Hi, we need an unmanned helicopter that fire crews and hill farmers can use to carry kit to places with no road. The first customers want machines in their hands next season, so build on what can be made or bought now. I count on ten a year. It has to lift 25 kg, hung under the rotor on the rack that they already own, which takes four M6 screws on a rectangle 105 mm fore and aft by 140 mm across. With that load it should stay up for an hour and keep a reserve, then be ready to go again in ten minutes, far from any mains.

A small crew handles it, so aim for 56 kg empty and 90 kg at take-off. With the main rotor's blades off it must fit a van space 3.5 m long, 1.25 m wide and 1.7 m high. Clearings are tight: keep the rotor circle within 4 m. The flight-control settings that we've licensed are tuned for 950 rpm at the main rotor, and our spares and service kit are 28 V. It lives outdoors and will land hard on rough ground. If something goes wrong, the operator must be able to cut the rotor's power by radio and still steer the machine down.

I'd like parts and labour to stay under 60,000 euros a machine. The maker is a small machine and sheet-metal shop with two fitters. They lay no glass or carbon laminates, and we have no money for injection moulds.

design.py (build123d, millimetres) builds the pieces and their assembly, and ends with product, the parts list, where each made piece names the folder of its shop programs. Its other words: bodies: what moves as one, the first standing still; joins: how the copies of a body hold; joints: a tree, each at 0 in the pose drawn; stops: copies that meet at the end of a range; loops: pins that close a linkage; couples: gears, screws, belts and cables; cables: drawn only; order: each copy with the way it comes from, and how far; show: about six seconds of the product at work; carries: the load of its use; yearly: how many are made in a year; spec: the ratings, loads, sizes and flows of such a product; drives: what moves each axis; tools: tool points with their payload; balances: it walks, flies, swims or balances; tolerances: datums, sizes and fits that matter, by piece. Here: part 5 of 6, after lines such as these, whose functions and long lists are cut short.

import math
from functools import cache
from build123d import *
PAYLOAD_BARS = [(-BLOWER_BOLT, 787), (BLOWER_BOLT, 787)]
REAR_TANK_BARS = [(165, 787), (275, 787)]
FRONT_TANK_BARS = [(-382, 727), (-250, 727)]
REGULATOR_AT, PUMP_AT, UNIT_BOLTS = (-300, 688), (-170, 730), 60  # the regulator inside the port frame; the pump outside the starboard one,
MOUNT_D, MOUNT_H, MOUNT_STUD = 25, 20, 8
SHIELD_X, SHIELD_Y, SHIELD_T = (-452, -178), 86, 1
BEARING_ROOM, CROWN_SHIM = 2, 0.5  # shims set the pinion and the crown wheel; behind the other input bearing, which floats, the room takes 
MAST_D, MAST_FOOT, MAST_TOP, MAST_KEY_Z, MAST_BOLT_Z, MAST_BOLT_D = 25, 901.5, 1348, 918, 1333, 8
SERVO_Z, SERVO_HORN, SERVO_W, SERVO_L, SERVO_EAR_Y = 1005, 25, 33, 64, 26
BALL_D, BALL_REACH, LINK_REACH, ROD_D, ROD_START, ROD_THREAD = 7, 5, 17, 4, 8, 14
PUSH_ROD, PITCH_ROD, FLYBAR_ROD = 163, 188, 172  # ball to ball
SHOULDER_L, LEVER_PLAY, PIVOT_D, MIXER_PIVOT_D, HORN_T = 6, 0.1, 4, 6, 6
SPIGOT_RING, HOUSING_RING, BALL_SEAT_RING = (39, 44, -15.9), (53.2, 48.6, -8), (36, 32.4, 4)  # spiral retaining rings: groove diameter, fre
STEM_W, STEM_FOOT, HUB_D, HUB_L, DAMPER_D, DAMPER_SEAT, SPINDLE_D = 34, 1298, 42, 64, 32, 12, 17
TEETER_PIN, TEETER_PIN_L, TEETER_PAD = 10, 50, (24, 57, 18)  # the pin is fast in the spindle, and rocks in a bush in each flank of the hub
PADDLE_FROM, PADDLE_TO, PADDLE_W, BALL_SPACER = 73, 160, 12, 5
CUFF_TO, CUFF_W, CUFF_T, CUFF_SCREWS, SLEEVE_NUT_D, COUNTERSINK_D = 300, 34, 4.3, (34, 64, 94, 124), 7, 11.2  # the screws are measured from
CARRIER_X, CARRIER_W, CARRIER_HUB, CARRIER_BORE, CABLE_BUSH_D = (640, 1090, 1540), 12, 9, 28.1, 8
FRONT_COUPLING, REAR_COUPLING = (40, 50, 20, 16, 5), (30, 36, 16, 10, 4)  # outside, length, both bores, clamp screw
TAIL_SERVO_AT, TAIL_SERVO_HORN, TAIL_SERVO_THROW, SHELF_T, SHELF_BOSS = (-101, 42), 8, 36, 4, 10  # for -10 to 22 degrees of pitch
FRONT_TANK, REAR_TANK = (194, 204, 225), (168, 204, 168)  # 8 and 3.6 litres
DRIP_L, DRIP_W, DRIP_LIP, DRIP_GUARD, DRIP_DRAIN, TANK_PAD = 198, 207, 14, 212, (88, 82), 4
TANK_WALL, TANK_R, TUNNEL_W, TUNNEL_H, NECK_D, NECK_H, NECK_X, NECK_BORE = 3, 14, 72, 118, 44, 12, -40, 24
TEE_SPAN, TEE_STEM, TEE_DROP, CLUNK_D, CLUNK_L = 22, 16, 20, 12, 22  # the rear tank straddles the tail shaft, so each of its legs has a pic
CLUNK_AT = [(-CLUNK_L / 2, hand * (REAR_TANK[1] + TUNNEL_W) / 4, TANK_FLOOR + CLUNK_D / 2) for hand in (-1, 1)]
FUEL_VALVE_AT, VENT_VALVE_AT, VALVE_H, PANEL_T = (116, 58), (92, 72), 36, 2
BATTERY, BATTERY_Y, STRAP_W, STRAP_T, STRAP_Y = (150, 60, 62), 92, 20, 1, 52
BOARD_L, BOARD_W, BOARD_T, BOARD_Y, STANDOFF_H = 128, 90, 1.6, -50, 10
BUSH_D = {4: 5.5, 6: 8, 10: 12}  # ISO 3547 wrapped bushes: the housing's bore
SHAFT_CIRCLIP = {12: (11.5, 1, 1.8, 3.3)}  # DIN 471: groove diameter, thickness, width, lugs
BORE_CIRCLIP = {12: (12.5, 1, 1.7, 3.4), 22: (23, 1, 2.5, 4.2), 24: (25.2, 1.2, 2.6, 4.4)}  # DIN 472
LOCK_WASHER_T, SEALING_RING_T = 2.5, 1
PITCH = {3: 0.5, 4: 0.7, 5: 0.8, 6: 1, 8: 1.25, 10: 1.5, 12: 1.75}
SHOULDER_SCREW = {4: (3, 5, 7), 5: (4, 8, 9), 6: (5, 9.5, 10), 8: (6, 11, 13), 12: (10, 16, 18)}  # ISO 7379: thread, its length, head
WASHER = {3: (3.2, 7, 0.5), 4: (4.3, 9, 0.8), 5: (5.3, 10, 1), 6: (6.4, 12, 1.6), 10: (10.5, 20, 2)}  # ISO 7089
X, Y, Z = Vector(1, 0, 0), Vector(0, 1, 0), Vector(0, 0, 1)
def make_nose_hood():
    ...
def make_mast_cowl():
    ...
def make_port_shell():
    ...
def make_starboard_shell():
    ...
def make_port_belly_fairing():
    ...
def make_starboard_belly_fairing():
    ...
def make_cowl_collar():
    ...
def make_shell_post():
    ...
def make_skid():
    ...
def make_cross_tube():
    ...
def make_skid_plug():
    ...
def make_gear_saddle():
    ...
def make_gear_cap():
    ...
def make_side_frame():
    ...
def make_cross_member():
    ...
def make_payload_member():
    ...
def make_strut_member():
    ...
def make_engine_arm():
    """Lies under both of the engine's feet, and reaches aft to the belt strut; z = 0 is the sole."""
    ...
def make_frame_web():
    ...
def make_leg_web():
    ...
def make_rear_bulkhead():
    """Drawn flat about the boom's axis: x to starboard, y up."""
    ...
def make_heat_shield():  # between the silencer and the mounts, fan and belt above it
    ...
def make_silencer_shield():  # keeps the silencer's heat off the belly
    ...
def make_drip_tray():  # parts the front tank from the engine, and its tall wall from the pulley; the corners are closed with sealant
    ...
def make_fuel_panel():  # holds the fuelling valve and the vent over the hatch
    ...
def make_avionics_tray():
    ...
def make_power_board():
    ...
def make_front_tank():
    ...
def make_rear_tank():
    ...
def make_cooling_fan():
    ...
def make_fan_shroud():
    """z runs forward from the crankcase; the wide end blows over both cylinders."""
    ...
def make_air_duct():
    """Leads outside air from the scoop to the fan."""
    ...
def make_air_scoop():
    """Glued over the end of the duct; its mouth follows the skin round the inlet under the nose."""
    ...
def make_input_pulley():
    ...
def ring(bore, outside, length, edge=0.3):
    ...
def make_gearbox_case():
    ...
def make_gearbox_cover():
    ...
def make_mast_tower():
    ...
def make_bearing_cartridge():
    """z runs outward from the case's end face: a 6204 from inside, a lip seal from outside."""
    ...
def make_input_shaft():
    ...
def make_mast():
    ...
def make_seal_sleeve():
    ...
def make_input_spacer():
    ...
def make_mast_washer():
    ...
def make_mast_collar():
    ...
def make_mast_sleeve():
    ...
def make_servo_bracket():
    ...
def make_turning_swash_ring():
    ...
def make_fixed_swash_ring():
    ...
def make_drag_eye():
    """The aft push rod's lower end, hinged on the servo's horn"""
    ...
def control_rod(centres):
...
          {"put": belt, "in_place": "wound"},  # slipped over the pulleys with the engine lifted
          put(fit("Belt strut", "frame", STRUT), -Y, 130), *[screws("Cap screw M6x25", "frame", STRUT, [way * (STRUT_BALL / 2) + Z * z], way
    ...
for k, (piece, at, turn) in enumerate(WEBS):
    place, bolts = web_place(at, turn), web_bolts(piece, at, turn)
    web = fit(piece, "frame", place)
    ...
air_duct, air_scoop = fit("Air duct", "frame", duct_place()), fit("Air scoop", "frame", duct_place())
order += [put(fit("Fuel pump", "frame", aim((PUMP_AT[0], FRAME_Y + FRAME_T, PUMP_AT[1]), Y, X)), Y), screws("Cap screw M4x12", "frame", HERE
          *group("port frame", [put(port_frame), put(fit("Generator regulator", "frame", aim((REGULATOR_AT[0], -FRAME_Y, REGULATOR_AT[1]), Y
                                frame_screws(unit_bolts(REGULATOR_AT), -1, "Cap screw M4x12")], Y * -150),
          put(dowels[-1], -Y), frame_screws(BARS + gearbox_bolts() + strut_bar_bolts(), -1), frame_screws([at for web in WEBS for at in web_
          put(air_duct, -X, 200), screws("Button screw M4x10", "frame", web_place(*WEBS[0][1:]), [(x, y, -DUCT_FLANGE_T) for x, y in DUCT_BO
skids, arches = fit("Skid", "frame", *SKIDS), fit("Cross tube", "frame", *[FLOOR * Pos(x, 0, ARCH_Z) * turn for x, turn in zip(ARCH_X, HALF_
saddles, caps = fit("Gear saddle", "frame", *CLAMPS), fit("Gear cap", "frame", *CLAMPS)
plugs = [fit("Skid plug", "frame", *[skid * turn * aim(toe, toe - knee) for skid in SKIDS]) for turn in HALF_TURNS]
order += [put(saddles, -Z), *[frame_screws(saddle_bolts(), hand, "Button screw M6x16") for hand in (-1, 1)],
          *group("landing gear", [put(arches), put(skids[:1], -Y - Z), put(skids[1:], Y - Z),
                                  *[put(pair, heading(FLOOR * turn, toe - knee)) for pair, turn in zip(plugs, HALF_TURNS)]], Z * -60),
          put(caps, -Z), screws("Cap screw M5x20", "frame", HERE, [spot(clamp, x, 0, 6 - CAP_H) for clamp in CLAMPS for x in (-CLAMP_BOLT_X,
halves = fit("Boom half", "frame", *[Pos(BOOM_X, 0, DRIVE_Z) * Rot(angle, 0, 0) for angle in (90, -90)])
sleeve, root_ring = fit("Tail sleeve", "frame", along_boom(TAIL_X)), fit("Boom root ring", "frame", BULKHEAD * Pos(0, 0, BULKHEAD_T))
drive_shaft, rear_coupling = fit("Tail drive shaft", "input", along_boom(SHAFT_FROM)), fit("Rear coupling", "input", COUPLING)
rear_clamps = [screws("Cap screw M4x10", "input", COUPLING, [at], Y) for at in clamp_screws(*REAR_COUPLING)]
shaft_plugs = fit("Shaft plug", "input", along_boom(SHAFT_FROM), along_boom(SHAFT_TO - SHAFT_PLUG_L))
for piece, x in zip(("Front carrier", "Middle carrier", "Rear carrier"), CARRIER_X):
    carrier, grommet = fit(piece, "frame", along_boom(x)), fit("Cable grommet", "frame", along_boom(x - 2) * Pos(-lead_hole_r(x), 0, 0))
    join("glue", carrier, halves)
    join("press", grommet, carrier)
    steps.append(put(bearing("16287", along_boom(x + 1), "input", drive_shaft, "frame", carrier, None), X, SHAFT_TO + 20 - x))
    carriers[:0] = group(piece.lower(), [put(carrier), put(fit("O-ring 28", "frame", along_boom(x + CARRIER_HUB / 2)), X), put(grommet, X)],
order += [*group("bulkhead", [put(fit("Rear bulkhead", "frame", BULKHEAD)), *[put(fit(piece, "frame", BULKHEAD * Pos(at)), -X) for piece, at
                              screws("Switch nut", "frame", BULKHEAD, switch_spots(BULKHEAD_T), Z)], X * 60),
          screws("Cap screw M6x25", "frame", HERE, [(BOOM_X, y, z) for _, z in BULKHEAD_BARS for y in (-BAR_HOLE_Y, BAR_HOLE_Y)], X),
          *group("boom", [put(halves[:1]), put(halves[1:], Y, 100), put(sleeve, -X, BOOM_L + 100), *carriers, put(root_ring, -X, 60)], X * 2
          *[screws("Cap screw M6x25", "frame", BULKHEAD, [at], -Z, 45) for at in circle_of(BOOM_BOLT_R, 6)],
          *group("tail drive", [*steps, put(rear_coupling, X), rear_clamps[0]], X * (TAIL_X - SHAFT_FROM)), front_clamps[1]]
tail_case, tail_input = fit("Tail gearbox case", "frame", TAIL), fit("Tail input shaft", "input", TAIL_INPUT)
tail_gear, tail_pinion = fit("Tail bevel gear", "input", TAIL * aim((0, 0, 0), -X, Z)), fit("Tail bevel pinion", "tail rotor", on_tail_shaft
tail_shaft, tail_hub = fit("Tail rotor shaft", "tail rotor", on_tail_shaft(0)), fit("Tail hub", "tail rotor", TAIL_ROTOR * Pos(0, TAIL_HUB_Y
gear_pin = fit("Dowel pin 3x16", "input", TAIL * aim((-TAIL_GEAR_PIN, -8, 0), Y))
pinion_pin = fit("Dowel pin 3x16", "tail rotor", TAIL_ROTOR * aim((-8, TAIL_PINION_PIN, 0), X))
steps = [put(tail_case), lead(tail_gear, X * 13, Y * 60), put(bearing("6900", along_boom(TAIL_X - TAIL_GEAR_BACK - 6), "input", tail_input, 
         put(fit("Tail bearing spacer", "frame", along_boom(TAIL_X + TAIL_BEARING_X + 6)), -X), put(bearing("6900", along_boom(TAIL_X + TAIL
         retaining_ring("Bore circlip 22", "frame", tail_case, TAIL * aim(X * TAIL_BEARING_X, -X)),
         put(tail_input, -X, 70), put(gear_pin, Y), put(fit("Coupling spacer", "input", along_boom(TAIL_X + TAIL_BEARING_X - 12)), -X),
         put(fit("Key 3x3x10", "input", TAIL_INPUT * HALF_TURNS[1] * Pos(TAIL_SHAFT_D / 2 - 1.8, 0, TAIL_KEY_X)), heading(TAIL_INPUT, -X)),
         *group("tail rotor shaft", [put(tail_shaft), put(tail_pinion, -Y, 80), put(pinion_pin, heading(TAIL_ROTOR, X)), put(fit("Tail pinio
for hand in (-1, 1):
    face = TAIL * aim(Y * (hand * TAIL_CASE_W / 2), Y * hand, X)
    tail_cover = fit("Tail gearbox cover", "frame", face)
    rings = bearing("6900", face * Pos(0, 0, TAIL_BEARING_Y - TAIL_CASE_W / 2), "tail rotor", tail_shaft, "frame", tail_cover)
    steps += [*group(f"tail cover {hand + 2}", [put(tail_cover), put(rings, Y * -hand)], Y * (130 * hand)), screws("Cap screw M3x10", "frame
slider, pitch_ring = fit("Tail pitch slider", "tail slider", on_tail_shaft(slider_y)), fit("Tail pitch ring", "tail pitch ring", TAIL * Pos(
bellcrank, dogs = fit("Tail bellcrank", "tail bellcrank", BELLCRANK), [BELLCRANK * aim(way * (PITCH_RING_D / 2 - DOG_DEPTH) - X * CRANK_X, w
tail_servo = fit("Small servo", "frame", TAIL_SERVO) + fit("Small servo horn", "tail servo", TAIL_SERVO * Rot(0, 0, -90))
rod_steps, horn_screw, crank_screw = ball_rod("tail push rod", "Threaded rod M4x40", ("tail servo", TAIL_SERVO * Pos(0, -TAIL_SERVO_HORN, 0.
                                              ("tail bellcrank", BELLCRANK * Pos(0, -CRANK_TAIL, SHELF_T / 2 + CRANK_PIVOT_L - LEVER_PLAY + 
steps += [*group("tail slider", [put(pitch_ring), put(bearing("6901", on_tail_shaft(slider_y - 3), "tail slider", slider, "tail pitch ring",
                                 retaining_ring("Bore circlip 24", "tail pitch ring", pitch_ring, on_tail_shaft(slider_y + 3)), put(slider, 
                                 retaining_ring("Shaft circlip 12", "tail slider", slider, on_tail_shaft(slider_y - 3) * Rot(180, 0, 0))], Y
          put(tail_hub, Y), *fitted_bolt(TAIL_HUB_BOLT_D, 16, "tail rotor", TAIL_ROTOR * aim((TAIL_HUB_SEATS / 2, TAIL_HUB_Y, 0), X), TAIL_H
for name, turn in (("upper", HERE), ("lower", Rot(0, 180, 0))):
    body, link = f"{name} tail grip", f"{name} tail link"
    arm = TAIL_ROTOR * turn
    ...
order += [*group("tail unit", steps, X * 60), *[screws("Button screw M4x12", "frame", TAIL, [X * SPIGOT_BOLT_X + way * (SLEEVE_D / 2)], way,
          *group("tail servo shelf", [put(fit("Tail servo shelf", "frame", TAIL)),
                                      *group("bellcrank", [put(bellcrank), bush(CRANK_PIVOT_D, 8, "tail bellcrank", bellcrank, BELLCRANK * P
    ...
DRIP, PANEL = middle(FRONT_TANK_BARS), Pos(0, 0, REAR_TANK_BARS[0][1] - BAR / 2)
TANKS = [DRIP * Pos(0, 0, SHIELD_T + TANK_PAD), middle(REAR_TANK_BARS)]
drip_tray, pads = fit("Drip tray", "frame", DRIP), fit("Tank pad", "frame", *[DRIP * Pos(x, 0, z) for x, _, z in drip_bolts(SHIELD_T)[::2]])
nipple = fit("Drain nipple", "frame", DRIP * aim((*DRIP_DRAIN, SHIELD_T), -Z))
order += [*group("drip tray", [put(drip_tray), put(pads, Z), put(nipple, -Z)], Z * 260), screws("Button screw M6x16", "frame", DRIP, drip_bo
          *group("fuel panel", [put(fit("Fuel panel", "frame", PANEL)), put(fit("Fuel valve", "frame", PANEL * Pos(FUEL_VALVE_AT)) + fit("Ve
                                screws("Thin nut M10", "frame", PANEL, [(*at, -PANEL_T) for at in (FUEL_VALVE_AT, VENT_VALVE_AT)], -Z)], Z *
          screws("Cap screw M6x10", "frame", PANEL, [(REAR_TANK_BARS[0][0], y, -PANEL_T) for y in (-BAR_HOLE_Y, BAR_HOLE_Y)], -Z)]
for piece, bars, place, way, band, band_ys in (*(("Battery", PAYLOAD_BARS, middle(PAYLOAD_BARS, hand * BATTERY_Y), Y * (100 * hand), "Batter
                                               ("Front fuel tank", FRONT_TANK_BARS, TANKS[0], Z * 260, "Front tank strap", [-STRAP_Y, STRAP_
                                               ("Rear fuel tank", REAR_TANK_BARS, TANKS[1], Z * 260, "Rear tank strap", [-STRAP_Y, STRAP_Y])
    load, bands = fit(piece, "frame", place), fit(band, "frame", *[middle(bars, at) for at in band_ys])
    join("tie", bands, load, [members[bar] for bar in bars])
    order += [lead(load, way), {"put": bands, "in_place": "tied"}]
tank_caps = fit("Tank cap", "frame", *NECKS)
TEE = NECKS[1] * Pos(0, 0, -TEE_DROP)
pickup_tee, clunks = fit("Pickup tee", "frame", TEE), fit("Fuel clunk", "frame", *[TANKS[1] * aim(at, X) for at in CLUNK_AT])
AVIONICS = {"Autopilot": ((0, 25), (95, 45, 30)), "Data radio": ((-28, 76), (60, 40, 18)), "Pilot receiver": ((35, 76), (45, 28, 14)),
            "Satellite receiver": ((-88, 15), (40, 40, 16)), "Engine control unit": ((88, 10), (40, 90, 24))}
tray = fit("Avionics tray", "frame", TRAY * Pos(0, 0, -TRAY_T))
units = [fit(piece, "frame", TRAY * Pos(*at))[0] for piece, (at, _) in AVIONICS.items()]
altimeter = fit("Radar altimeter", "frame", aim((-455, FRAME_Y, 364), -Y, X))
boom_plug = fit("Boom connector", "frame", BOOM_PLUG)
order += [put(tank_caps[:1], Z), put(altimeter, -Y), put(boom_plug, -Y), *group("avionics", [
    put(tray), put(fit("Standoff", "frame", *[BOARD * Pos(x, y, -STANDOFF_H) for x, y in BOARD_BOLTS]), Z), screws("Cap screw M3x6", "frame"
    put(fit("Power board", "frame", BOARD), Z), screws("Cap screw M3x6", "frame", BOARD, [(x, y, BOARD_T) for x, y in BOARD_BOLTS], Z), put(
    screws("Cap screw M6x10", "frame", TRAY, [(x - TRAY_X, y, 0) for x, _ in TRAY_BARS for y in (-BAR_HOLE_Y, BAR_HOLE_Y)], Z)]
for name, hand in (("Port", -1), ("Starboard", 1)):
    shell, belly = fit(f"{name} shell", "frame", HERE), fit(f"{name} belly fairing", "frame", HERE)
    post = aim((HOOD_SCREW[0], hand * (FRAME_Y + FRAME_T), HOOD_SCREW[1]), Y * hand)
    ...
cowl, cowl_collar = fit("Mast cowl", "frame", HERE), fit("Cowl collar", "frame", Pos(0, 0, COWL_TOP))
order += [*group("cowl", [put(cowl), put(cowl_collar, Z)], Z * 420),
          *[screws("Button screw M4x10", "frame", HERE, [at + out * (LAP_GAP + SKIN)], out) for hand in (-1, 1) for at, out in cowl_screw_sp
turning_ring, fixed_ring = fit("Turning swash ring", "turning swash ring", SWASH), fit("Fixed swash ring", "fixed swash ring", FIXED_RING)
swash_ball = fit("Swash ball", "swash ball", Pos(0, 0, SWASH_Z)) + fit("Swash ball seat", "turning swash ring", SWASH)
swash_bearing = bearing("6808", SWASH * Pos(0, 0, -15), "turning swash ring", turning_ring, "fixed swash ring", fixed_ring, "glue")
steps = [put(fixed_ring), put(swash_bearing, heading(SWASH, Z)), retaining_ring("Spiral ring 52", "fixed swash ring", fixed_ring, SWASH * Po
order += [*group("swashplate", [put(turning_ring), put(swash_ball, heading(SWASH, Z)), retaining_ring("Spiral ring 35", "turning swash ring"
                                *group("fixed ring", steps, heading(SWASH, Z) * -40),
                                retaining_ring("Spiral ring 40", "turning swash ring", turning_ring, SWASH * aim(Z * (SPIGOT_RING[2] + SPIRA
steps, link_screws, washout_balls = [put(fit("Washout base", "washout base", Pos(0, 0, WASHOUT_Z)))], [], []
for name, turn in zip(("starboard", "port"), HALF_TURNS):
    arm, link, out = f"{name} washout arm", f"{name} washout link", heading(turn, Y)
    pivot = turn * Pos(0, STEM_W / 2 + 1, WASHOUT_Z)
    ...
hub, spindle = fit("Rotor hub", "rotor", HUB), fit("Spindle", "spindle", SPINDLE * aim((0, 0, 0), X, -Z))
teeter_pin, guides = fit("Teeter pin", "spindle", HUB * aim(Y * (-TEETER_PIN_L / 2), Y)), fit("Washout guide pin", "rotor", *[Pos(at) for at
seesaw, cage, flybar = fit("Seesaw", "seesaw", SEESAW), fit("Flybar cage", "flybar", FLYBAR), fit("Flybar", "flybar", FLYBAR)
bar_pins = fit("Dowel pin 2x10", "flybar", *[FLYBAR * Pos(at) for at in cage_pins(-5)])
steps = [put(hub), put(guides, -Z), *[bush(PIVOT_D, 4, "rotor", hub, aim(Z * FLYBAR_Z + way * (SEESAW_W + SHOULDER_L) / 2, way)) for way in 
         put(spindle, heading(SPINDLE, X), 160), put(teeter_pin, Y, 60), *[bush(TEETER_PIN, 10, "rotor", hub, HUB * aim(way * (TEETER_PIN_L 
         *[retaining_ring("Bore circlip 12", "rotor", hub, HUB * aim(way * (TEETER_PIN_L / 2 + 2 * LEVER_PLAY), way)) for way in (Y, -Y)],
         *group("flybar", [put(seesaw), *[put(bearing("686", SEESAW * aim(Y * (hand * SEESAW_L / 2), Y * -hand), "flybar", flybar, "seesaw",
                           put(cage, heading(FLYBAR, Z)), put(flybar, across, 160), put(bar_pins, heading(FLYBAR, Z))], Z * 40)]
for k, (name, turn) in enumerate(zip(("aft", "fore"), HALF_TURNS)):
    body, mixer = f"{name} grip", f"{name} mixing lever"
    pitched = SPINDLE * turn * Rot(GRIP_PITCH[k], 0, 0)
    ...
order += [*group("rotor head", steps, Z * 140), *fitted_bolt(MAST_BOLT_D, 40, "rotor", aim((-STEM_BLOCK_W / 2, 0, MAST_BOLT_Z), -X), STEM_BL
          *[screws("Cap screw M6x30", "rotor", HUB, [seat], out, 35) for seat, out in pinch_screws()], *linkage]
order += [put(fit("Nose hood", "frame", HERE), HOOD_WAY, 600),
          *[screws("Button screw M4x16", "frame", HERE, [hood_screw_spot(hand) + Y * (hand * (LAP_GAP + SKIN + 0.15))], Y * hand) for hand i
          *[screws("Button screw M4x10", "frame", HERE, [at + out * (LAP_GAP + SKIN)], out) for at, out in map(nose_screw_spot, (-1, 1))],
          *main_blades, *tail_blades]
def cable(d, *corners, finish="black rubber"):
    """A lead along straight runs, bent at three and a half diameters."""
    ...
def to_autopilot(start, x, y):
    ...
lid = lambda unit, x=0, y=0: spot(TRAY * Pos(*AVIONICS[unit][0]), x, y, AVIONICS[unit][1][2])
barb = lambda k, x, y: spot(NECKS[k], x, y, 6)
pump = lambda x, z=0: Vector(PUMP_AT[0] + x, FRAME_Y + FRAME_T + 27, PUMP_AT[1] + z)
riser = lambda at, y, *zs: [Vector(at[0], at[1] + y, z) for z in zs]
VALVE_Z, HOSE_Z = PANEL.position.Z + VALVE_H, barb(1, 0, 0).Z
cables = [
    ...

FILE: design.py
    to_autopilot(lid("Data radio"), -618, 38), to_autopilot(lid("Pilot receiver"), -572, 38), to_autopilot(lid("Satellite receiver"), -628, 15), to_autopilot(Vector(-470, 91, 376), -549, 40),
    # Fuel: vent valve, front tank, rear tank, fuel valve, pump and injector in series, so the front tank empties first. The fuel valve shuts the line, or joins the tanks
    # to its coupling under the hatch: there they are drained, or filled until fuel shows at the vent beside it. The last hose drains the drip tray overboard.
    *[cable(7, *corners, finish="yellow rubber") for corners in (
        (*riser(VENT_VALVE_AT, 0, VALVE_Z, HOSE_Z), (VENT_VALVE_AT[0], 124, HOSE_Z), (-190, 124, HOSE_Z), barb(0, 100, 60), barb(0, 0, 60), barb(0, 0, 26)),
        (barb(0, 0, -26), barb(0, 0, -60), barb(0, 100, -60), (-190, -124, HOSE_Z), barb(1, 0, -124), barb(1, 0, -26)),
        (barb(1, 0, 26), barb(1, 0, 80), barb(1, -50, 80), *riser(FUEL_VALVE_AT, -12, HOSE_Z - 20, VALVE_Z)),
        (*riser(FUEL_VALVE_AT, 12, VALVE_Z, 866), (FUEL_VALVE_AT[0], pump(0).Y, 866), (pump(82).X, pump(0).Y, 866), pump(82), pump(54)),
        (pump(-54), pump(-82), pump(-82, -55), pump(-30, -55), spot(THROTTLE, 110, 14, 5), spot(THROTTLE, 40, 14, 5)),
        (spot(DRIP, *DRIP_DRAIN, -11), spot(DRIP, *DRIP_DRAIN, -95), (-165, 64, 595), (-122, 64, 585)))],
    # The rear tank's two pickup hoses are also a siphon, which keeps its legs level.
    *[cable(6, spot(TEE, 0, math.copysign(TEE_SPAN / 2, y), 0), spot(TEE, 0, y, 0), spot(TANKS[1], NECK_X, y, z), spot(TANKS[1], x, y, z), finish="yellow rubber") for x, y, z in CLUNK_AT]]


def copies(piece, shape):
    return [place * shape for place in places[piece]]


def thread(d, start, end, male=False):
    return {"male": male, "d": d, "pitch": PITCH[d], "from": list(Vector(start)), "to": list(Vector(end))}


def rod_threads(centres):
    return [thread(ROD_D, Z * (hand * (centres / 2 - ROD_START)), Z * (hand * (centres / 2 - ROD_START - ROD_THREAD)), True) for hand in (-1, 1)]


def made(folder, material, finish, **more):
    return {"folder": folder, "material": material, "finish": finish, **more}


def bought(name, material, finish, grams, **more):
    return {"bought": name, "material": material, "finish": finish, "grams": grams, **more}


def shoulder_screw(d, shoulder, grams, length=None):
    m, usual, _ = SHOULDER_SCREW[d]
    length = length or usual
    return bought(f"shoulder screw {d} x {shoulder} M{m}, thread {length} long, 12.9", "alloy steel 12.9", "blackened steel", grams, threads=[thread(m, (0, 0, 0), (0, 0, -length), True)])


def wrapped_bush(d, length, grams):
    return bought(f"wrapped plain bush ISO 3547 {d} x {BUSH_D[d]} x {length}, PTFE lined", "steel with bronze and PTFE", "bright steel", grams)


if __name__ == "__main__":
    assembly = Compound(children=[
        *copies("Nose hood", make_nose_hood()),  # Nose hood
        *copies("Mast cowl", make_mast_cowl()),  # Mast cowl
        *copies("Port shell", make_port_shell()),  # Port shell
        *copies("Starboard shell", make_starboard_shell()),  # Starboard shell
        *copies("Port belly fairing", make_port_belly_fairing()),  # Port belly fairing
        *copies("Starboard belly fairing", make_starboard_belly_fairing()),  # Starboard belly fairing
        *copies("Cowl collar", make_cowl_collar()),  # Cowl collar
        *copies("Shell post", make_shell_post()),  # Shell post
        *copies("Skid", make_skid()),  # Skid
        *copies("Cross tube", make_cross_tube()),  # Cross tube
        *copies("Skid plug", make_skid_plug()),  # Skid plug
        *copies("Gear saddle", make_gear_saddle()),  # Gear saddle
        *copies("Gear cap", make_gear_cap()),  # Gear cap
        *copies("Side frame", make_side_frame()),  # Side frame
        *copies("Cross member", make_cross_member()),  # Cross member
        *copies("Strut member", make_strut_member()),  # Strut member
        *copies("Rear bulkhead", make_rear_bulkhead()),  # Rear bulkhead
        *copies("Avionics tray", make_avionics_tray()),  # Avionics tray
        *copies("Heat shield", make_heat_shield()),  # Heat shield
        *copies("Power board", make_power_board()),  # Power board
        *copies("Front fuel tank", make_front_tank()),  # Front fuel tank
        *copies("Rear fuel tank", make_rear_tank()),  # Rear fuel tank
        *copies("Cooling fan", make_cooling_fan()),  # Cooling fan
        *copies("Fan shroud", make_fan_shroud()),  # Fan shroud
        *copies("Input pulley", make_input_pulley()),  # Input pulley
        *copies("Gearbox case", make_gearbox_case()),  # Gearbox case
        *copies("Gearbox cover", make_gearbox_cover()),  # Gearbox cover
        *copies("Mast tower", make_mast_tower()),  # Mast tower
        *copies("Bearing cartridge", make_bearing_cartridge()),  # Bearing cartridge
        *copies("Input shaft", make_input_shaft()),  # Input shaft
        *copies("Mast", make_mast()),  # Mast
        *copies("Seal sleeve", make_seal_sleeve()),  # Seal sleeve
        *copies("Input spacer", make_input_spacer()),  # Input spacer
        *copies("Mast washer", make_mast_washer()),  # Mast washer
        *copies("Mast collar", make_mast_collar()),  # Mast collar
        *copies("Mast sleeve", make_mast_sleeve()),  # Mast sleeve
        *copies("Servo bracket", make_servo_bracket()),  # Servo bracket
        *copies("Turning swash ring", make_turning_swash_ring()),  # Turning swash ring
        *copies("Fixed swash ring", make_fixed_swash_ring()),  # Fixed swash ring
        *copies("Drag eye", make_drag_eye()),  # Drag eye
        *copies("Push rod", make_push_rod()),  # Push rod
        *copies("Aft push rod", make_aft_push_rod()),  # Aft push rod
        *copies("Rod guide", make_rod_guide()),  # Rod guide
        *copies("Pitch rod", make_pitch_rod()),  # Pitch rod
        *copies("Flybar rod", make_flybar_rod()),  # Flybar rod
        *copies("Washout base", make_washout_base()),  # Washout base
        *copies("Washout arm", make_washout_arm()),  # Washout arm
        *copies("Washout knuckle", make_washout_knuckle()),  # Washout knuckle
        *copies("Rotor hub", make_rotor_hub()),  # Rotor hub
        *copies("Spindle", make_spindle()),  # Spindle
        *copies("Damper spacer", make_damper_spacer()),  # Damper spacer
        *copies("Spindle washer", make_spindle_washer()),  # Spindle washer
        *copies("Blade grip", make_blade_grip()),  # Blade grip
        *copies("Pitch arm", make_pitch_arm()),  # Pitch arm
        *copies("Mixing lever", make_mixing_lever()),  # Mixing lever
        *copies("Seesaw", make_seesaw()),  # Seesaw
        *copies("Flybar cage", make_flybar_cage()),  # Flybar cage
        *copies("Flybar", make_flybar()),  # Flybar
        *copies("Flybar fork", make_flybar_fork()),  # Flybar fork
        *copies("Flybar paddle", make_flybar_paddle()),  # Flybar paddle
        *copies("Main blade", make_main_blade()),  # Main blade
        *copies("Blade nose weight", make_nose_weight()),  # Blade nose weight
        *copies("Blade root plate", make_root_plate()),  # Blade root plate
        *copies("Boom half", make_boom_half()),  # Boom half
        *copies("Boom root ring", make_boom_root_ring()),  # Boom root ring
        *copies("Front carrier", make_front_carrier()),  # Front carrier
        *copies("Middle carrier", make_middle_carrier()),  # Middle carrier
        *copies("Rear carrier", make_rear_carrier()),  # Rear carrier
        *copies("Tail drive shaft", make_tail_drive_shaft()),  # Tail drive shaft
        *copies("Shaft plug", make_shaft_plug()),  # Shaft plug
        *copies("Tail sleeve", make_tail_sleeve()),  # Tail sleeve
        *copies("Tail gearbox case", make_tail_case()),  # Tail gearbox case
        *copies("Tail gearbox cover", make_tail_cover()),  # Tail gearbox cover
        *copies("Tail input shaft", make_tail_input_shaft()),  # Tail input shaft
        *copies("Tail rotor shaft", make_tail_rotor_shaft()),  # Tail rotor shaft
        *copies("Tail bearing spacer", make_tail_bearing_spacer()),  # Tail bearing spacer
        *copies("Tail pinion spacer", make_tail_pinion_spacer()),  # Tail pinion spacer
        *copies("Tail hub", make_tail_hub()),  # Tail hub
        *copies("Tail grip", make_tail_grip()),  # Tail grip
        *copies("Tail grip washer", make_tail_grip_washer()),  # Tail grip washer
        *copies("Tail blade", make_tail_blade()),  # Tail blade
        *copies("Tail pitch slider", make_tail_pitch_slider()),  # Tail pitch slider
        *copies("Tail pitch ring", make_tail_pitch_ring()),  # Tail pitch ring
        *copies("Tail pitch link", make_tail_pitch_link()),  # Tail pitch link
        *copies("Tail bellcrank", make_tail_bellcrank()),  # Tail bellcrank
        *copies("Tail servo shelf", make_tail_servo_shelf()),  # Tail servo shelf
        *copies("Blade lid", make_blade_lid()),  # Blade lid
        *copies("Blade bush", make_blade_bush()),  # Blade bush
        *copies("Tail root plate", make_tail_root_plate()),  # Tail root plate
        *copies("Payload member", make_payload_member()),  # Payload member
        *copies("Engine arm", make_engine_arm()),  # Engine arm
        *copies("Frame web", make_frame_web()),  # Frame web
        *copies("Leg web", make_leg_web()),  # Leg web
        *copies("Silencer shield", make_silencer_shield()),  # Silencer shield
        *copies("Drip tray", make_drip_tray()),  # Drip tray
        *copies("Fuel panel", make_fuel_panel()),  # Fuel panel
        *copies("Air duct", make_air_duct()),  # Air duct
        *copies("Air scoop", make_air_scoop()),  # Air scoop
        *copies("Engine", make_engine()),  # Engine
        *copies("Crankshaft", make_crankshaft()),  # Crankshaft
        *copies("Throttle valve", make_throttle_valve()),  # Throttle valve
        *copies("Clutch hub", make_clutch_hub()),  # Clutch hub
        *copies("Clutch drum with pulley", make_clutch_drum()),  # Clutch drum with pulley
        *copies("Air filter", make_air_filter()),  # Air filter
        *copies("Silencer", make_silencer()),  # Silencer
        *copies("Drive belt", make_drive_belt()),  # Drive belt
        *copies("Freewheel", make_freewheel()),  # Freewheel
        *copies("Crown wheel", make_crown_wheel()),  # Crown wheel
        *copies("Bevel pinion", make_bevel_pinion()),  # Bevel pinion
        *copies("Tail bevel gear", make_tail_bevel_gear()),  # Tail bevel gear
        *copies("Tail bevel pinion", make_tail_bevel_pinion()),  # Tail bevel pinion
        *copies("Front coupling", make_coupling(*FRONT_COUPLING)),  # Front coupling
        *copies("Rear coupling", make_coupling(*REAR_COUPLING, keyed=True)),  # Rear coupling
        *copies("Shaft seal", make_shaft_seal_seal()),  # Shaft seal
        *copies("Key 3x3x10", make_key(3, 3, 10)),  # Key 3x3x10
        *copies("Key 6x6x28", make_key(6, 6, 28)),  # Key 6x6x28
        *copies("Key 8x7x28", make_key(8, 7, 28)),  # Key 8x7x28
        *copies("Breather plug", make_plug(10, 9, 14, 14)),  # Breather plug
        *copies("Drain plug", make_plug(10, 9, 14, 6)),  # Drain plug
        *copies("Rotor speed sensor", make_plug(8, 22, 12, 18)),  # Rotor speed sensor
        *copies("Rubber mount", make_rubber_mount()),  # Rubber mount
        *copies("Belt strut", make_belt_strut()),  # Belt strut
        *copies("Sealing ring M10", ring(10.2, 14, SEALING_RING_T, 0)),  # Sealing ring M10
        *copies("Sealing ring M8", ring(8.2, 12, SEALING_RING_T, 0)),  # Sealing ring M8
        *copies("Lock washer M10", ring(10.7, 16.6, LOCK_WASHER_T, 0)),  # Lock washer M10
        *copies("Lock washer M8", ring(8.7, 13.5, LOCK_WASHER_T, 0)),  # Lock washer M8

        *copies("Teeter pin", make_pin(TEETER_PIN, TEETER_PIN_L)),  # Teeter pin
        *copies("Washout guide pin", make_pin(4, 80)),  # Washout guide pin
        *copies("Cable grommet", ring(3.2, CABLE_BUSH_D + 0.4, 13, 0)),  # Cable grommet
        *copies("Boom connector", make_boom_connector()),  # Boom connector
        *copies("Belly buffer", ring(6.2, 16, 15, 0)),  # Belly buffer
        *copies("Swash servo", make_swash_servo()),  # Swash servo
        *copies("Swash servo horn", make_swash_servo_horn()),  # Swash servo horn
        *copies("Small servo", make_small_servo()),  # Small servo
        *copies("Small servo output", make_small_servo_output(0)),  # Small servo output
        *copies("Small servo horn", make_small_servo_output(TAIL_SERVO_HORN)),  # Small servo horn
        *copies("Swash ball", make_swash_ball()),  # Swash ball
        *copies("Swash ball seat", make_swash_ball_seat()),  # Swash ball seat
        *copies("Ball link", make_ball_link()),  # Ball link
        *copies("Link ball", make_link_ball()),  # Link ball
        *copies("Shaft washer", ring(9, 28, 3, 0)),  # Shaft washer
        *copies("Thrust spacer", ring(22, 30, 1, 0)),  # Thrust spacer
        *copies("Tail thrust spacer", ring(12, 16, 1, 0)),  # Tail thrust spacer
        *copies("Coupling spacer", ring(10.2, 13, 12, 0)),  # Coupling spacer
        *copies("Ball spacer", ring(3.2, 5, BALL_SPACER, 0)),  # Ball spacer
        *copies("Head damper", ring(SPINDLE_D, DAMPER_D, DAMPER_SEAT + 4, 1)),  # Head damper
        *copies("Thrust bearing 51103 race", make_thrust_ball_bearing_housing_washer()),  # Thrust bearing 51103 race
        *copies("Thrust bearing 51103 balls", make_thrust_ball_bearing_balls()),  # Thrust bearing 51103 balls
        *copies("Thrust bearing 51103 washer", make_thrust_ball_bearing_shaft_washer()),  # Thrust bearing 51103 washer
        *copies("Thrust bearing F8 race", make_thrust_race(8, 16, 5)),  # Thrust bearing F8 race
        *copies("Thrust bearing F8 washer", make_thrust_washer(8, 16, 5)),  # Thrust bearing F8 washer
        *copies("Battery", make_unit(*BATTERY)),  # Battery
        *copies("Battery strap", make_strap(BATTERY[0], BATTERY[2], 3, PAYLOAD_BARS)),  # Battery strap
        *copies("Front tank strap", make_strap(DRIP_L, SHIELD_T + TANK_PAD + FRONT_TANK[2], TANK_R, FRONT_TANK_BARS)),  # Front tank strap
        *copies("Rear tank strap", make_strap(REAR_TANK[0], REAR_TANK[2], TANK_R, REAR_TANK_BARS)),  # Rear tank strap
        *copies("Tank cap", make_tank_cap()),  # Tank cap
        *copies("Pickup tee", make_pickup_tee()),  # Pickup tee
        *copies("Fuel clunk", make_fuel_clunk()),  # Fuel clunk
        *copies("Fuel pump", make_fuel_pump()),  # Fuel pump
        *copies("Generator regulator", make_unit(100, 50, 26, True)),  # Generator regulator
        *copies("Autopilot", make_unit(*AVIONICS["Autopilot"][1])),  # Autopilot
        *copies("Data radio", make_unit(*AVIONICS["Data radio"][1])),  # Data radio
        *copies("Pilot receiver", make_unit(*AVIONICS["Pilot receiver"][1])),  # Pilot receiver
        *copies("Satellite receiver", make_unit(*AVIONICS["Satellite receiver"][1])),  # Satellite receiver
        *copies("Engine control unit", make_unit(*AVIONICS["Engine control unit"][1])),  # Engine control unit
        *copies("Radar altimeter", make_unit(44, 24, 40)),  # Radar altimeter
        *copies("Standoff", make_standoff()),  # Standoff
        *copies("Stop switch", make_toggle_switch()),  # Stop switch
        *copies("Switch nut", make_thin_nut(6)),  # Switch nut
        *copies("Rivet nut", make_rivet_nut()),  # Rivet nut
        *copies("Shell grommet", ring(4.2, 14, 3, 0)),  # Shell grommet
        *copies("Keel buffer", ring(6.2, 16, 9, 0)),  # Keel buffer
        *copies("Keel washer", ring(6.2, 18, 3, 0)),  # Keel washer
        *copies("Cap screw M6x16", make_cap_screw(6, 16)),  # Cap screw M6x16
        *copies("Bearing 6204 inner ring", make_inner_ring(20, 47, 14)),  # Bearing 6204 inner ring
        *copies("Bearing 6204 outer ring", make_outer_ring(20, 47, 14)),  # Bearing 6204 outer ring
        *copies("O-ring 55", make_o_ring(55)),  # O-ring 55
        *copies("Cap screw M5x16", make_cap_screw(5, 16)),  # Cap screw M5x16
        *copies("Cap screw M5x12", make_cap_screw(5, 12)),  # Cap screw M5x12
        *copies("Cap screw M8x20", make_cap_screw(8, 20)),  # Cap screw M8x20
        *copies("Bearing 3005 inner ring", make_inner_ring(25, 47, 16)),  # Bearing 3005 inner ring
        *copies("Bearing 3005 outer ring", make_outer_ring(25, 47, 16)),  # Bearing 3005 outer ring
        *copies("Bearing 6005 inner ring", make_inner_ring(25, 47, 12)),  # Bearing 6005 inner ring
        *copies("Bearing 6005 outer ring", make_outer_ring(25, 47, 12)),  # Bearing 6005 outer ring
        *copies("O-ring 52", make_o_ring(52)),  # O-ring 52
        *copies("O-ring 179", make_o_ring(179)),  # O-ring 179
        *copies("Button screw M10x25", make_button_screw(10, 25)),  # Button screw M10x25
        *copies("Set screw M6x8", make_set_screw(6, 8)),  # Set screw M6x8
        *copies("Button screw M4x16", make_button_screw(4, 16)),  # Button screw M4x16
        *copies("Thin nut M4", make_thin_nut(4)),  # Thin nut M4
        *copies("Shoulder screw 4x10", make_shoulder_screw(PIVOT_D, 2 * BALL_REACH)),  # Shoulder screw 4x10
        *copies("Cap screw M3x16", make_cap_screw(3, 16)),  # Cap screw M3x16
        *copies("Cap screw M4x12", make_cap_screw(4, 12)),  # Cap screw M4x12
        *copies("Cap screw M3x8", make_cap_screw(3, 8)),  # Cap screw M3x8
        *copies("Button screw M6x16", make_button_screw(6, 16)),  # Button screw M6x16
        *copies("Cap screw M5x20", make_cap_screw(5, 20)),  # Cap screw M5x20
        *copies("Cap screw M4x10", make_cap_screw(4, 10)),  # Cap screw M4x10
        *copies("Bearing 16287 inner ring", make_inner_ring(16, 28, 7)),  # Bearing 16287 inner ring
        *copies("Bearing 16287 outer ring", make_outer_ring(16, 28, 7)),  # Bearing 16287 outer ring
        *copies("Dowel pin 3x16", make_pin(3, 16)),  # Dowel pin 3x16
        *copies("Bearing 6900 inner ring", make_inner_ring(10, 22, 6)),  # Bearing 6900 inner ring
        *copies("Bearing 6900 outer ring", make_outer_ring(10, 22, 6)),  # Bearing 6900 outer ring
        *copies("Cap screw M3x10", make_cap_screw(3, 10)),  # Cap screw M3x10
        *copies("Threaded rod M4x40", control_rod(40 + 2 * ROD_START)),  # Threaded rod M4x40
        *copies("Bearing 688 inner ring", make_inner_ring(8, 16, 5)),  # Bearing 688 inner ring
        *copies("Bearing 688 outer ring", make_outer_ring(8, 16, 5)),  # Bearing 688 outer ring
        *copies("Shoulder screw 4x6", make_shoulder_screw(PIVOT_D, SHOULDER_L)),  # Shoulder screw 4x6
        *copies("Button screw M4x12", make_button_screw(4, 12)),  # Button screw M4x12
        *copies("Cap screw M3x6", make_cap_screw(3, 6)),  # Cap screw M3x6
        *copies("Cap screw M6x10", make_cap_screw(6, 10)),  # Cap screw M6x10
        *copies("Button screw M6x25", make_button_screw(6, 25)),  # Button screw M6x25
        *copies("Button screw M6x30", make_button_screw(6, 30)),  # Button screw M6x30
        *copies("Button screw M4x10", make_button_screw(4, 10)),  # Button screw M4x10
        *copies("Bearing 6808 inner ring", make_inner_ring(40, 52, 7)),  # Bearing 6808 inner ring
        *copies("Bearing 6808 outer ring", make_outer_ring(40, 52, 7)),  # Bearing 6808 outer ring
        *copies("Threaded rod M4x45", control_rod(45 + 2 * ROD_START)),  # Threaded rod M4x45
        *copies("Dowel pin 2x10", make_pin(2, 10)),  # Dowel pin 2x10
        *copies("Bearing 686 inner ring", make_inner_ring(6, 13, 5)),  # Bearing 686 inner ring
        *copies("Bearing 686 outer ring", make_outer_ring(6, 13, 5)),  # Bearing 686 outer ring
        *copies("Bearing 3903 inner ring", make_inner_ring(17, 30, 10)),  # Bearing 3903 inner ring
        *copies("Bearing 3903 outer ring", make_outer_ring(17, 30, 10)),  # Bearing 3903 outer ring
        *copies("Shoulder screw 6x6", make_shoulder_screw(MIXER_PIVOT_D, SHOULDER_L)),  # Shoulder screw 6x6
        *copies("Cap screw M10x30", make_cap_screw(10, 30)),  # Cap screw M10x30
        *copies("Cap screw M3x25", make_cap_screw(3, 25)),  # Cap screw M3x25
        *copies("Bush 4x4", make_wrapped_bush(4, 4)),  # Bush 4x4
        *copies("Bush 6x5", make_wrapped_bush(6, 5)),  # Bush 6x5
        *copies("Bush 6x8", make_wrapped_bush(6, 8)),  # Bush 6x8
        *copies("Bush 10x10", make_wrapped_bush(10, 10)),  # Bush 10x10
        *copies("Shoulder screw 5x25", make_shoulder_screw(5, 25)),  # Shoulder screw 5x25
        *copies("Shoulder screw 6x10", make_shoulder_screw(6, 10)),  # Shoulder screw 6x10
        *copies("Shoulder screw 8x40", make_shoulder_screw(8, 40)),  # Shoulder screw 8x40
        *copies("Shoulder screw 12x45", make_shoulder_screw(12, 45)),  # Shoulder screw 12x45
        *copies("Shoulder screw 4x16", make_shoulder_screw(4, 16, 7)),  # Shoulder screw 4x16
        *copies("Washer M3", ring(*WASHER[3], 0)),  # Washer M3
        *copies("Washer M4", ring(*WASHER[4], 0)),  # Washer M4
        *copies("Washer M5", ring(*WASHER[5], 0)),  # Washer M5
        *copies("Washer M6", ring(*WASHER[6], 0)),  # Washer M6
        *copies("Washer M10", ring(*WASHER[10], 0)),  # Washer M10
        *copies("Lock nut M3", make_lock_nut(3)),  # Lock nut M3
        *copies("Lock nut M4", make_lock_nut(4)),  # Lock nut M4
        *copies("Lock nut M6", make_lock_nut(6)),  # Lock nut M6
        *copies("Lock nut M10", make_lock_nut(10)),  # Lock nut M10
        *copies("Bore circlip 12", make_circlip(*BORE_CIRCLIP[12], -1)),  # Bore circlip 12
        *copies("Bore circlip 22", make_circlip(*BORE_CIRCLIP[22], -1)),  # Bore circlip 22
        *copies("Bore circlip 24", make_circlip(*BORE_CIRCLIP[24], -1)),  # Bore circlip 24
        *copies("Shaft circlip 12", make_circlip(*SHAFT_CIRCLIP[12], 1)),  # Shaft circlip 12
        *copies("Spiral ring 35", make_spiral_ring(*BALL_SEAT_RING)),  # Spiral ring 35
        *copies("Spiral ring 40", make_spiral_ring(*SPIGOT_RING)),  # Spiral ring 40
        *copies("Spiral ring 52", make_spiral_ring(*HOUSING_RING)),  # Spiral ring 52
        *copies("Threaded rod M4x35", control_rod(35 + 2 * ROD_START)),  # Threaded rod M4x35
        *copies("Sleeve nut M5", make_countersunk(SLEEVE_NUT_D, 27.5, 5)),  # Sleeve nut M5
        *copies("Countersunk screw M5x16", make_countersunk(5, 16)),  # Countersunk screw M5x16
        *copies("Blade bolt shim", ring(12, 18, 1, 0)),  # Blade bolt shim
        *copies("Cap screw M6x30", make_cap_screw(6, 30)),  # Cap screw M6x30
        *copies("Dog screw M6x16", make_dog_screw()),  # Dog screw M6x16
        *copies("Thin nut M6", make_thin_nut(6)),  # Thin nut M6
        *copies("Bearing 6901 inner ring", make_inner_ring(12, 24, 6)),  # Bearing 6901 inner ring
        *copies("Bearing 6901 outer ring", make_outer_ring(12, 24, 6)),  # Bearing 6901 outer ring
        *copies("O-ring 28", make_o_ring(28)),  # O-ring 28
        *copies("Gearbox fan", make_gearbox_fan()),  # Gearbox fan
        *copies("Wave washer", make_wave_washer()),  # Wave washer
        *copies("Pinion shims", ring(37, 46.8, BEARING_ROOM, 0)),  # Pinion shims
        *copies("Crown shim", ring(MAST_D, 35, CROWN_SHIM, 0)),  # Crown shim
        *copies("Fuel valve", make_valve(24, 40, (-12, 12))),  # Fuel valve
        *copies("Vent valve", make_valve(16, 16, (0,))),  # Vent valve
        *copies("Tank pad", make_tank_pad()),  # Tank pad
        *copies("Drain nipple", ring(4.5, 5.9, 12, 0)),  # Drain nipple
        *copies("Master switch", make_toggle_switch()),  # Master switch
        *copies("Clinch nut M4", make_clinch_nut()),  # Clinch nut M4
        *copies("Thin nut M10", make_thin_nut(10)),  # Thin nut M10
        *copies("Dowel pin 4x12", make_pin(4, 12)),  # Dowel pin 4x12
        *copies("Cap screw M4x35", make_cap_screw(4, 35)),  # Cap screw M4x35
        *copies("Cap screw M4x30", make_cap_screw(4, 30)),  # Cap screw M4x30
        *copies("Cap screw M6x25", make_cap_screw(6, 25)),  # Cap screw M6x25
    ])

GREY, ORANGE, BLACK, BRIGHT = "#8b8e94 paint", "#f0600c paint", "black anodised", "anodised aluminium"
ENGINE_NAME = "two-stroke flat twin petrol aero motor 294 cc, 18 kW at 6650 rpm, injected, with starter-generator, crank encoder and head temperature sensors"
CLUTCH_NAME = "centrifugal clutch 60 N m, engaging at 3000 rpm, with timing pulley HTD 8M 28 teeth"
SERVO_NAME = "brushless geared servo 28 V, 14 N m stall, with absolute output encoder"
SMALL_SERVO_NAME = "brushless servo, standard size, 28 V, 3.6 N m stall, with absolute output encoder"
SWASH_BALL_NAME = "spherical plain bearing 25 x 35 x 14, thin series, PTFE lined"
LINK_NAME = "ball link rod end M4, bore 3, high misalignment"

product = {
    "name": "Unmanned helicopter drone",
    "yearly": 10,
    "pieces": {
        "Nose hood": made("nose_hood", "ASA", GREY),
        "Mast cowl": made("mast_cowl", "ASA", GREY),
        "Port shell": made("port_shell", "ASA", GREY),
        "Starboard shell": made("starboard_shell", "ASA", GREY),
        "Port belly fairing": made("port_belly_fairing", "ASA", ORANGE),
        "Starboard belly fairing": made("starboard_belly_fairing", "ASA", ORANGE),
        "Cowl collar": made("cowl_collar", "ASA", GREY),
        "Shell post": made("shell_post", "aluminium 6061-T6", BRIGHT),
        "Skid": made("skid", "alloy steel 42CrMo4", "black paint"),
        "Cross tube": made("cross_tube", "alloy steel 42CrMo4", "black paint"),
        "Skid plug": made("skid_plug", "aluminium 6061-T6", BRIGHT),
        "Gear saddle": made("gear_saddle", "aluminium 6061-T6", BLACK),
        "Gear cap": made("gear_cap", "aluminium 6061-T6", BLACK),
        "Side frame": made("side_frame", "aluminium 7075-T6", BLACK),
        "Cross member": made("cross_member", "aluminium 6061-T6", BRIGHT),
        "Strut member": made("strut_member", "aluminium 6061-T6", BRIGHT),
        "Rear bulkhead": made("rear_bulkhead", "aluminium 6061-T6", BLACK),
        "Avionics tray": made("avionics_tray", "aluminium 5052-H32", BLACK),
        "Heat shield": made("heat_shield", "aluminium 5052-H32", "aluminium"),
        "Power board": made("power_board", "FR4", "green plastic"),
        "Front fuel tank": made("front_tank", "HDPE", "white plastic"),
        "Rear fuel tank": made("rear_tank", "HDPE", "white plastic"),
        "Cooling fan": made("cooling_fan", "PA12", "black plastic"),
        "Fan shroud": made("fan_shroud", "PA12", "black plastic"),
        "Input pulley": made("input_pulley", "aluminium 7075-T6", BRIGHT),
        "Gearbox case": made("gearbox_case", "aluminium 6061-T6", BRIGHT),
        "Gearbox cover": made("gearbox_cover", "aluminium 6061-T6", BRIGHT),
        "Mast tower": made("mast_tower", "aluminium 7075-T6", BRIGHT),
        "Bearing cartridge": made("bearing_cartridge", "aluminium 6061-T6", BRIGHT),
        "Input shaft": made("input_shaft", "alloy steel 42CrMo4", "bright steel"),
        "Mast": made("mast", "alloy steel 42CrMo4", "chrome"),
        "Seal sleeve": made("seal_sleeve", "stainless steel 420", "bright steel"),
        "Input spacer": made("input_spacer", "aluminium 6061-T6", BRIGHT),
        "Mast washer": made("mast_washer", "alloy steel 42CrMo4", "bright steel"),
        "Mast collar": made("mast_collar", "aluminium 7075-T6", BLACK),
        "Mast sleeve": made("mast_sleeve", "aluminium 6061-T6", BRIGHT),
        "Servo bracket": made("servo_bracket", "aluminium 6061-T6", BLACK),
        "Turning swash ring": made("turning_swash_ring", "aluminium 7075-T6", BRIGHT),
        "Fixed swash ring": made("fixed_swash_ring", "aluminium 7075-T6", BLACK),
        "Drag eye": made("drag_eye", "aluminium 7075-T6", BLACK, threads=[thread(ROD_D, Z * (LINK_REACH + 2), Z * (LINK_REACH - 10))]),
        "Push rod": made("push_rod", "stainless steel 304", "bright steel", threads=rod_threads(PUSH_ROD)),
        "Aft push rod": made("aft_push_rod", "alloy steel 42CrMo4", "bright steel", threads=rod_threads(PUSH_ROD)),
        "Rod guide": made("rod_guide", "aluminium 7075-T6", BLACK),
        "Pitch rod": made("pitch_rod", "stainless steel 304", "bright steel", threads=rod_threads(PITCH_ROD)),
        "Flybar rod": made("flybar_rod", "stainless steel 304", "bright steel", threads=rod_threads(FLYBAR_ROD)),
        "Washout base": made("washout_base", "aluminium 7075-T6", BLACK),
        "Washout arm": made("washout_arm", "aluminium 7075-T6", BLACK),
        "Washout knuckle": made("washout_knuckle", "aluminium 7075-T6", BLACK),
        "Rotor hub": made("rotor_hub", "aluminium 7075-T6", BLACK),
        "Spindle": made("spindle", "alloy steel 42CrMo4", "bright steel"),
        "Damper spacer": made("damper_spacer", "stainless steel 304", "bright steel"),
        "Spindle washer": made("spindle_washer", "alloy steel 42CrMo4", "bright steel"),
        "Blade grip": made("blade_grip", "aluminium 7075-T6", BLACK),
        "Pitch arm": made("pitch_arm", "aluminium 7075-T6", BLACK),
        "Mixing lever": made("mixing_lever", "aluminium 7075-T6", BLACK),
        "Seesaw": made("seesaw", "aluminium 7075-T6", BLACK),
        "Flybar cage": made("flybar_cage", "aluminium 7075-T6", BLACK),
        "Flybar": made("flybar", "stainless steel 304", "bright steel"),
        "Flybar fork": made("flybar_fork", "aluminium 6061-T6", "red anodised"),
        "Flybar paddle": made("flybar_paddle", "phenolic laminate", "#2e2e30 paint"),
        "Main blade": made("main_blade", "spruce", "#2e2e30 paint"),
        "Blade nose weight": made("nose_weight", "mild steel S235", "blackened steel"),
        "Blade root plate": made("root_plate", "aluminium 7075-T6", BLACK),
        "Boom half": made("boom_half", "aluminium 5052-H32", GREY),
        "Boom root ring": made("boom_root_ring", "aluminium 6061-T6", BRIGHT),
        "Front carrier": made("front_carrier", "aluminium 6061-T6", BRIGHT),
        "Middle carrier": made("middle_carrier", "aluminium 6061-T6", BRIGHT),
        "Rear carrier": made("rear_carrier", "aluminium 6061-T6", BRIGHT),
        "Tail drive shaft": made("tail_drive_shaft", "stainless steel 304", "bright steel"),
        "Shaft plug": made("shaft_plug", "aluminium 6061-T6", BRIGHT),
        "Tail sleeve": made("tail_sleeve", "structural steel S355", "black paint"),
        "Tail gearbox case": made("tail_case", "aluminium 7075-T6", BLACK),
        "Tail gearbox cover": made("tail_cover", "aluminium 7075-T6", BLACK),
        "Tail input shaft": made("tail_input_shaft", "alloy steel 42CrMo4", "bright steel"),
        "Tail rotor shaft": made("tail_rotor_shaft", "alloy steel 42CrMo4", "bright steel"),
        "Tail bearing spacer": made("tail_bearing_spacer", "aluminium 6061-T6", BRIGHT),
        "Tail pinion spacer": made("tail_pinion_spacer", "aluminium 6061-T6", BRIGHT),
        "Tail hub": made("tail_hub", "alloy steel 42CrMo4", "blackened steel"),
        "Tail grip": made("tail_grip", "aluminium 7075-T6", BLACK),
        "Tail grip washer": made("tail_grip_washer", "alloy steel 42CrMo4", "bright steel"),
        "Tail blade": made("tail_blade", "phenolic laminate", "#2e2e30 paint"),
        "Tail pitch slider": made("tail_pitch_slider", "brass C360", "brass"),
        "Tail pitch ring": made("tail_pitch_ring", "aluminium 7075-T6", BLACK),
        "Tail pitch link": made("tail_pitch_link", "aluminium 7075-T6", BLACK),
        "Tail bellcrank": made("tail_bellcrank", "aluminium 7075-T6", BLACK),
        "Tail servo shelf": made("tail_servo_shelf", "aluminium 6061-T6", BLACK),
        "Blade lid": made("blade_lid", "spruce", "#2e2e30 paint"),
        "Blade bush": made("blade_bush", "stainless steel 304", "bright steel"),
        "Tail root plate": made("tail_root_plate", "aluminium 7075-T6", BLACK),
        "Payload member": made("payload_member", "aluminium 6061-T6", BRIGHT),
        "Engine arm": made("engine_arm", "aluminium 7075-T6", BRIGHT),
        "Frame web": made("frame_web", "aluminium 5052-H32", BLACK),
        "Leg web": made("leg_web", "aluminium 5052-H32", BLACK),
        "Silencer shield": made("silencer_shield", "aluminium 5052-H32", "aluminium"),
        "Drip tray": made("drip_tray", "aluminium 5052-H32", "aluminium"),
        "Fuel panel": made("fuel_panel", "aluminium 5052-H32", BLACK),
        "Air duct": made("air_duct", "PA12", "black plastic"),
        "Air scoop": made("air_scoop", "PA12", "black plastic"),
        "Engine": bought(ENGINE_NAME, "aluminium", "cast aluminium", 9650, threads=[thread(d, at, Vector(at) + way * depth) for d, depth, spots, way in engine_threads() for at in spots]),
        "Crankshaft": bought(ENGINE_NAME, "steel", "bright steel", 850, threads=[thread(8, Z * z, Z * (z + depth)) for z, depth in zip(crank_ends(), (22, -22))]),
        "Throttle valve": bought(ENGINE_NAME, "brass", "brass", 25),
        "Clutch hub": bought(CLUTCH_NAME, "steel", "blackened steel", 900),
        "Clutch drum with pulley": bought(CLUTCH_NAME, "steel", "zinc steel", 1000),
        "Air filter": bought("clamp-on air filter, 40 mm neck", "rubber", "#a02020 plastic", 110),
        "Silencer": bought("canister silencer with twin headers for a 294 cc two-stroke", "stainless steel", "stainless steel", 1100),
        "Drive belt": bought("timing belt HTD 8M, 8 mm pitch, 40 wide, 960 long", "rubber", "black rubber", 220),
        "Freewheel": bought("sprag freewheel with two ball bearings 20 x 47 x 42, 150 N m, keyed", "steel", "bright steel", 390),
        "Crown wheel": bought("bevel gear module 2.5, 70 teeth, case-hardened 16MnCr5, bore 25, six holes in the web", "steel", "ground steel", 1680),
        "Bevel pinion": bought("bevel gear module 2.5, 20 teeth, case-hardened 16MnCr5, bore 20", "steel", "ground steel", 260),
        "Tail bevel gear": bought("bevel gear module 1.5, 24 teeth, case-hardened 16MnCr5, bore 10", "steel", "ground steel", 46),
        "Tail bevel pinion": bought("bevel gear module 1.5, 16 teeth, case-hardened 16MnCr5, bore 10", "steel", "ground steel", 22),
        "Front coupling": bought("elastomer jaw coupling with clamping hubs 40 x 50, bores 20 and 16, 17 N m", "aluminium", "aluminium", 130, threads=[thread(5, (x, -0.75, z), (x, -13, z)) for x, _, z in clamp_screws(*FRONT_COUPLING)]),
        "Rear coupling": bought("elastomer jaw coupling with clamping hubs 30 x 36, bores 16 and 10 with keyway, 12 N m", "aluminium", "aluminium", 50, threads=[thread(4, (x, -0.75, z), (x, -9, z)) for x, _, z in clamp_screws(*REAR_COUPLING)]),
        "Shaft seal": bought("rotary shaft seal 25 x 40 x 7, type A, nbr", "rubber", "black rubber", 11.8),
        "Key 3x3x10": bought("parallel key DIN 6885 A 3 x 3 x 10", "steel", "bright steel", 0.7),
        "Key 6x6x28": bought("parallel key DIN 6885 A 6 x 6 x 28", "steel", "bright steel", 7.5),
        "Key 8x7x28": bought("parallel key DIN 6885 A 8 x 7 x 28", "steel", "bright steel", 11.5),
        "Breather plug": bought("oil filler plug with breather M10", "brass", "brass", 16, threads=[thread(10, (0, 0, 0), (0, 0, -9), True)]),
        "Drain plug": bought("magnetic oil drain plug M10", "steel", "zinc steel", 13, threads=[thread(10, (0, 0, 0), (0, 0, -9), True)]),
        "Rotor speed sensor": bought("Hall gear-tooth speed sensor M8, 5 V", "stainless steel", "stainless steel", 20, threads=[thread(8, (0, 0, 0), (0, 0, -22), True)]),
        "Rubber mount": bought("rubber buffer mount 25 x 20 M6, stud and tapped hole", "rubber", "black rubber", 26, threads=[thread(6, (0, 0, 0), Z * -MOUNT_STUD, True), thread(6, Z * MOUNT_H, Z * (MOUNT_H - 9))]),
        "Belt strut": bought("turnbuckle link with two steel rod ends M6 ISO 12240-4, left and right hand, and lock nuts, 72 to 88 centres, 7 kN", "steel", "zinc steel", 70),
        "Sealing ring M10": bought("flat sealing ring DIN 7603 10 x 14 x 1, copper, for M10", "copper, annealed", "copper", 0.64),
        "Sealing ring M8": bought("flat sealing ring DIN 7603 8 x 12 x 1, copper, for M8", "copper, annealed", "copper", 0.54),
        "Lock washer M10": bought("wedge-lock washer pair M10, 10.7 x 16.6 x 2.5", "hardened steel", "zinc steel", 2.2),
        "Lock washer M8": bought("wedge-lock washer pair M8, 8.7 x 13.5 x 2.5", "hardened steel", "zinc steel", 1.5),
        "Teeter pin": bought("hardened dowel pin 10 m6 x 50, steel, ISO 8734", "hardened steel, 60 HRC", "ground steel", 30.8),
        "Washout guide pin": bought("hardened and ground pin 4 m6 x 80", "hardened steel, 60 HRC", "ground steel", 7.9),
        "Cable grommet": bought("rubber sleeve grommet for an 8 mm hole, 3 x 13, EPDM", "rubber", "black rubber", 0.7),
        "Boom connector": bought("sealed inline plug and socket M8, 3 poles, 60 V 3 A, in a self-adhesive clip", "plastic", "black plastic", 14),
        "Belly buffer": bought("rubber spacer 6 x 16 x 15, EPDM", "rubber", "black rubber", 3.5),
        "Swash servo": bought(SERVO_NAME, "aluminium", "black anodised", 455),
        "Swash servo horn": bought(SERVO_NAME, "aluminium", "aluminium", 25, threads=[thread(3, (-SERVO_HORN, BALL_REACH, 0), (-SERVO_HORN, BALL_REACH + HORN_T, 0))]),
        "Small servo": bought(SMALL_SERVO_NAME, "aluminium", "black anodised", 72),
        "Small servo output": bought(SMALL_SERVO_NAME, "steel", "bright steel", 3),
        "Small servo horn": bought(SMALL_SERVO_NAME, "aluminium", "black anodised", 6, threads=[thread(3, (TAIL_SERVO_HORN, 0, 0.2), (TAIL_SERVO_HORN, 0, 0.2 + HORN_T))]),
        "Swash ball": bought(SWASH_BALL_NAME, "stainless steel", "chrome", 24),
        "Swash ball seat": bought(SWASH_BALL_NAME, "stainless steel", "bright steel", 13),
        "Ball link": bought(LINK_NAME, "stainless steel", "bright steel", 3, threads=[thread(ROD_D, X * LINK_REACH, X * 6.4)]),
        "Link ball": bought(LINK_NAME, "stainless steel", "chrome", 1.3),
        "Shaft washer": bought("washer DIN 440 M8, 9 x 28 x 3, A2", "stainless steel", "stainless steel", 13),
        "Thrust spacer": bought("precision shim 22 x 30 x 1", "steel", "bright steel", 2.5),
        "Tail thrust spacer": bought("precision shim 12 x 16 x 1", "steel", "bright steel", 0.7),
        "Coupling spacer": bought("spacer tube 10.2 x 13 x 12", "aluminium", "aluminium", 1.6),
        "Ball spacer": bought("spacer tube 3.2 x 5 x 5", "stainless steel", "stainless steel", 0.45),
        "Head damper": bought("silicone damper bush 17 x 32 x 16, 60 Shore A, to 200 C", "rubber", "#a01820 plastic", 11),
        "Thrust bearing 51103 race": bought("thrust ball bearing 51103, 17 x 30 x 9", "bearing steel 100Cr6", "ground steel", 9.6),
        "Thrust bearing 51103 balls": bought("thrust ball bearing 51103, 17 x 30 x 9", "bearing steel 100Cr6 balls in a pressed steel cage", "bright steel", 6.5),
        "Thrust bearing 51103 washer": bought("thrust ball bearing 51103, 17 x 30 x 9", "bearing steel 100Cr6", "ground steel", 9.9),
        "Thrust bearing F8 race": bought("thrust ball bearing F8-16M, 8 x 16 x 5", "bearing steel 100Cr6", "ground steel", 2.6),
        "Thrust bearing F8 washer": bought("thrust ball bearing F8-16M, 8 x 16 x 5", "bearing steel 100Cr6", "ground steel", 1.5),
        "Battery": bought("lithium-ion battery 7S 25.2 V 8 Ah with protection, charge limiter and thermistor", "plastic", "#1f4fa0 plastic", 1100),
        "Battery strap": bought("hook-and-loop strap 20 x 500", "fabric", "black fabric", 9),
        "Front tank strap": bought("webbing strap 20 x 900", "fabric", "black fabric", 17),
        "Rear tank strap": bought("webbing strap 20 x 750", "fabric", "black fabric", 14),
        "Tank cap": bought("expanding fuel tank stopper 24 mm with pickup, vent nipple and level sender", "rubber NBR", "black rubber", 45),
        "Pickup tee": bought("barbed reducing tee for petrol hose, 3 x 5 x 3", "brass", "brass", 2.5),
        "Fuel clunk": bought("fuel tank clunk 12 x 22, for 3 mm petrol hose", "brass", "brass", 13.5),
        "Fuel pump": bought("electric fuel pump with filter and regulator, 28 V 20 W, 3 bar", "aluminium", "aluminium", 240, threads=[thread(4, (x, 0, 0), (x, 0, 10)) for x in (-UNIT_BOLTS / 2, UNIT_BOLTS / 2)]),
        "Generator regulator": bought("starter-generator controller, 28 V 400 W out", "aluminium", "black anodised", 290, threads=[thread(4, (x, 0, 0), (x, 0, 10)) for x in (-UNIT_BOLTS / 2, UNIT_BOLTS / 2)]),
        "Autopilot": bought("helicopter autopilot with gyros, accelerometers, barometer and governor, 5 V 3 W", "plastic", "#d86010 plastic", 110),
        "Data radio": bought("data radio 868 MHz with built-in aerial, 5 V 3 W", "plastic", "black plastic", 55),
        "Pilot receiver": bought("radio control receiver 2.4 GHz with switched stop output, 5 V 0.5 W", "plastic", "black plastic", 20),
        "Satellite receiver": bought("GNSS receiver with patch aerial and compass, 5 V 0.6 W", "plastic", "white plastic", 40),
        "Engine control unit": bought("ignition and injection controller for a two-stroke twin, 28 V 25 W", "aluminium", "aluminium", 210),
        "Radar altimeter": bought("radar altimeter 24 GHz, 5 V 1 W", "plastic", "white plastic", 45),
        "Standoff": bought("hexagon standoff M3 x 10, tapped through", "brass", "brass", 1.6, threads=[thread(3, (0, 0, 0), Z * STANDOFF_H)]),
        "Stop switch": bought("sealed locking toggle switch 28 V 5 A, engine stop", "plastic", "chrome", 9, threads=[thread(6, (0, 0, 0), (0, 0, 10), True)]),
        "Switch nut": {"bought": "ISO4035 M6"},
        "Rivet nut": bought("blind rivet nut M4, flush head", "aluminium", "aluminium", 0.4, threads=[thread(4, (0, 0, 0), (0, 0, 8))]),
        "Shell grommet": bought("rubber washer 4 x 14 x 3, EPDM", "rubber", "black rubber", 0.5),
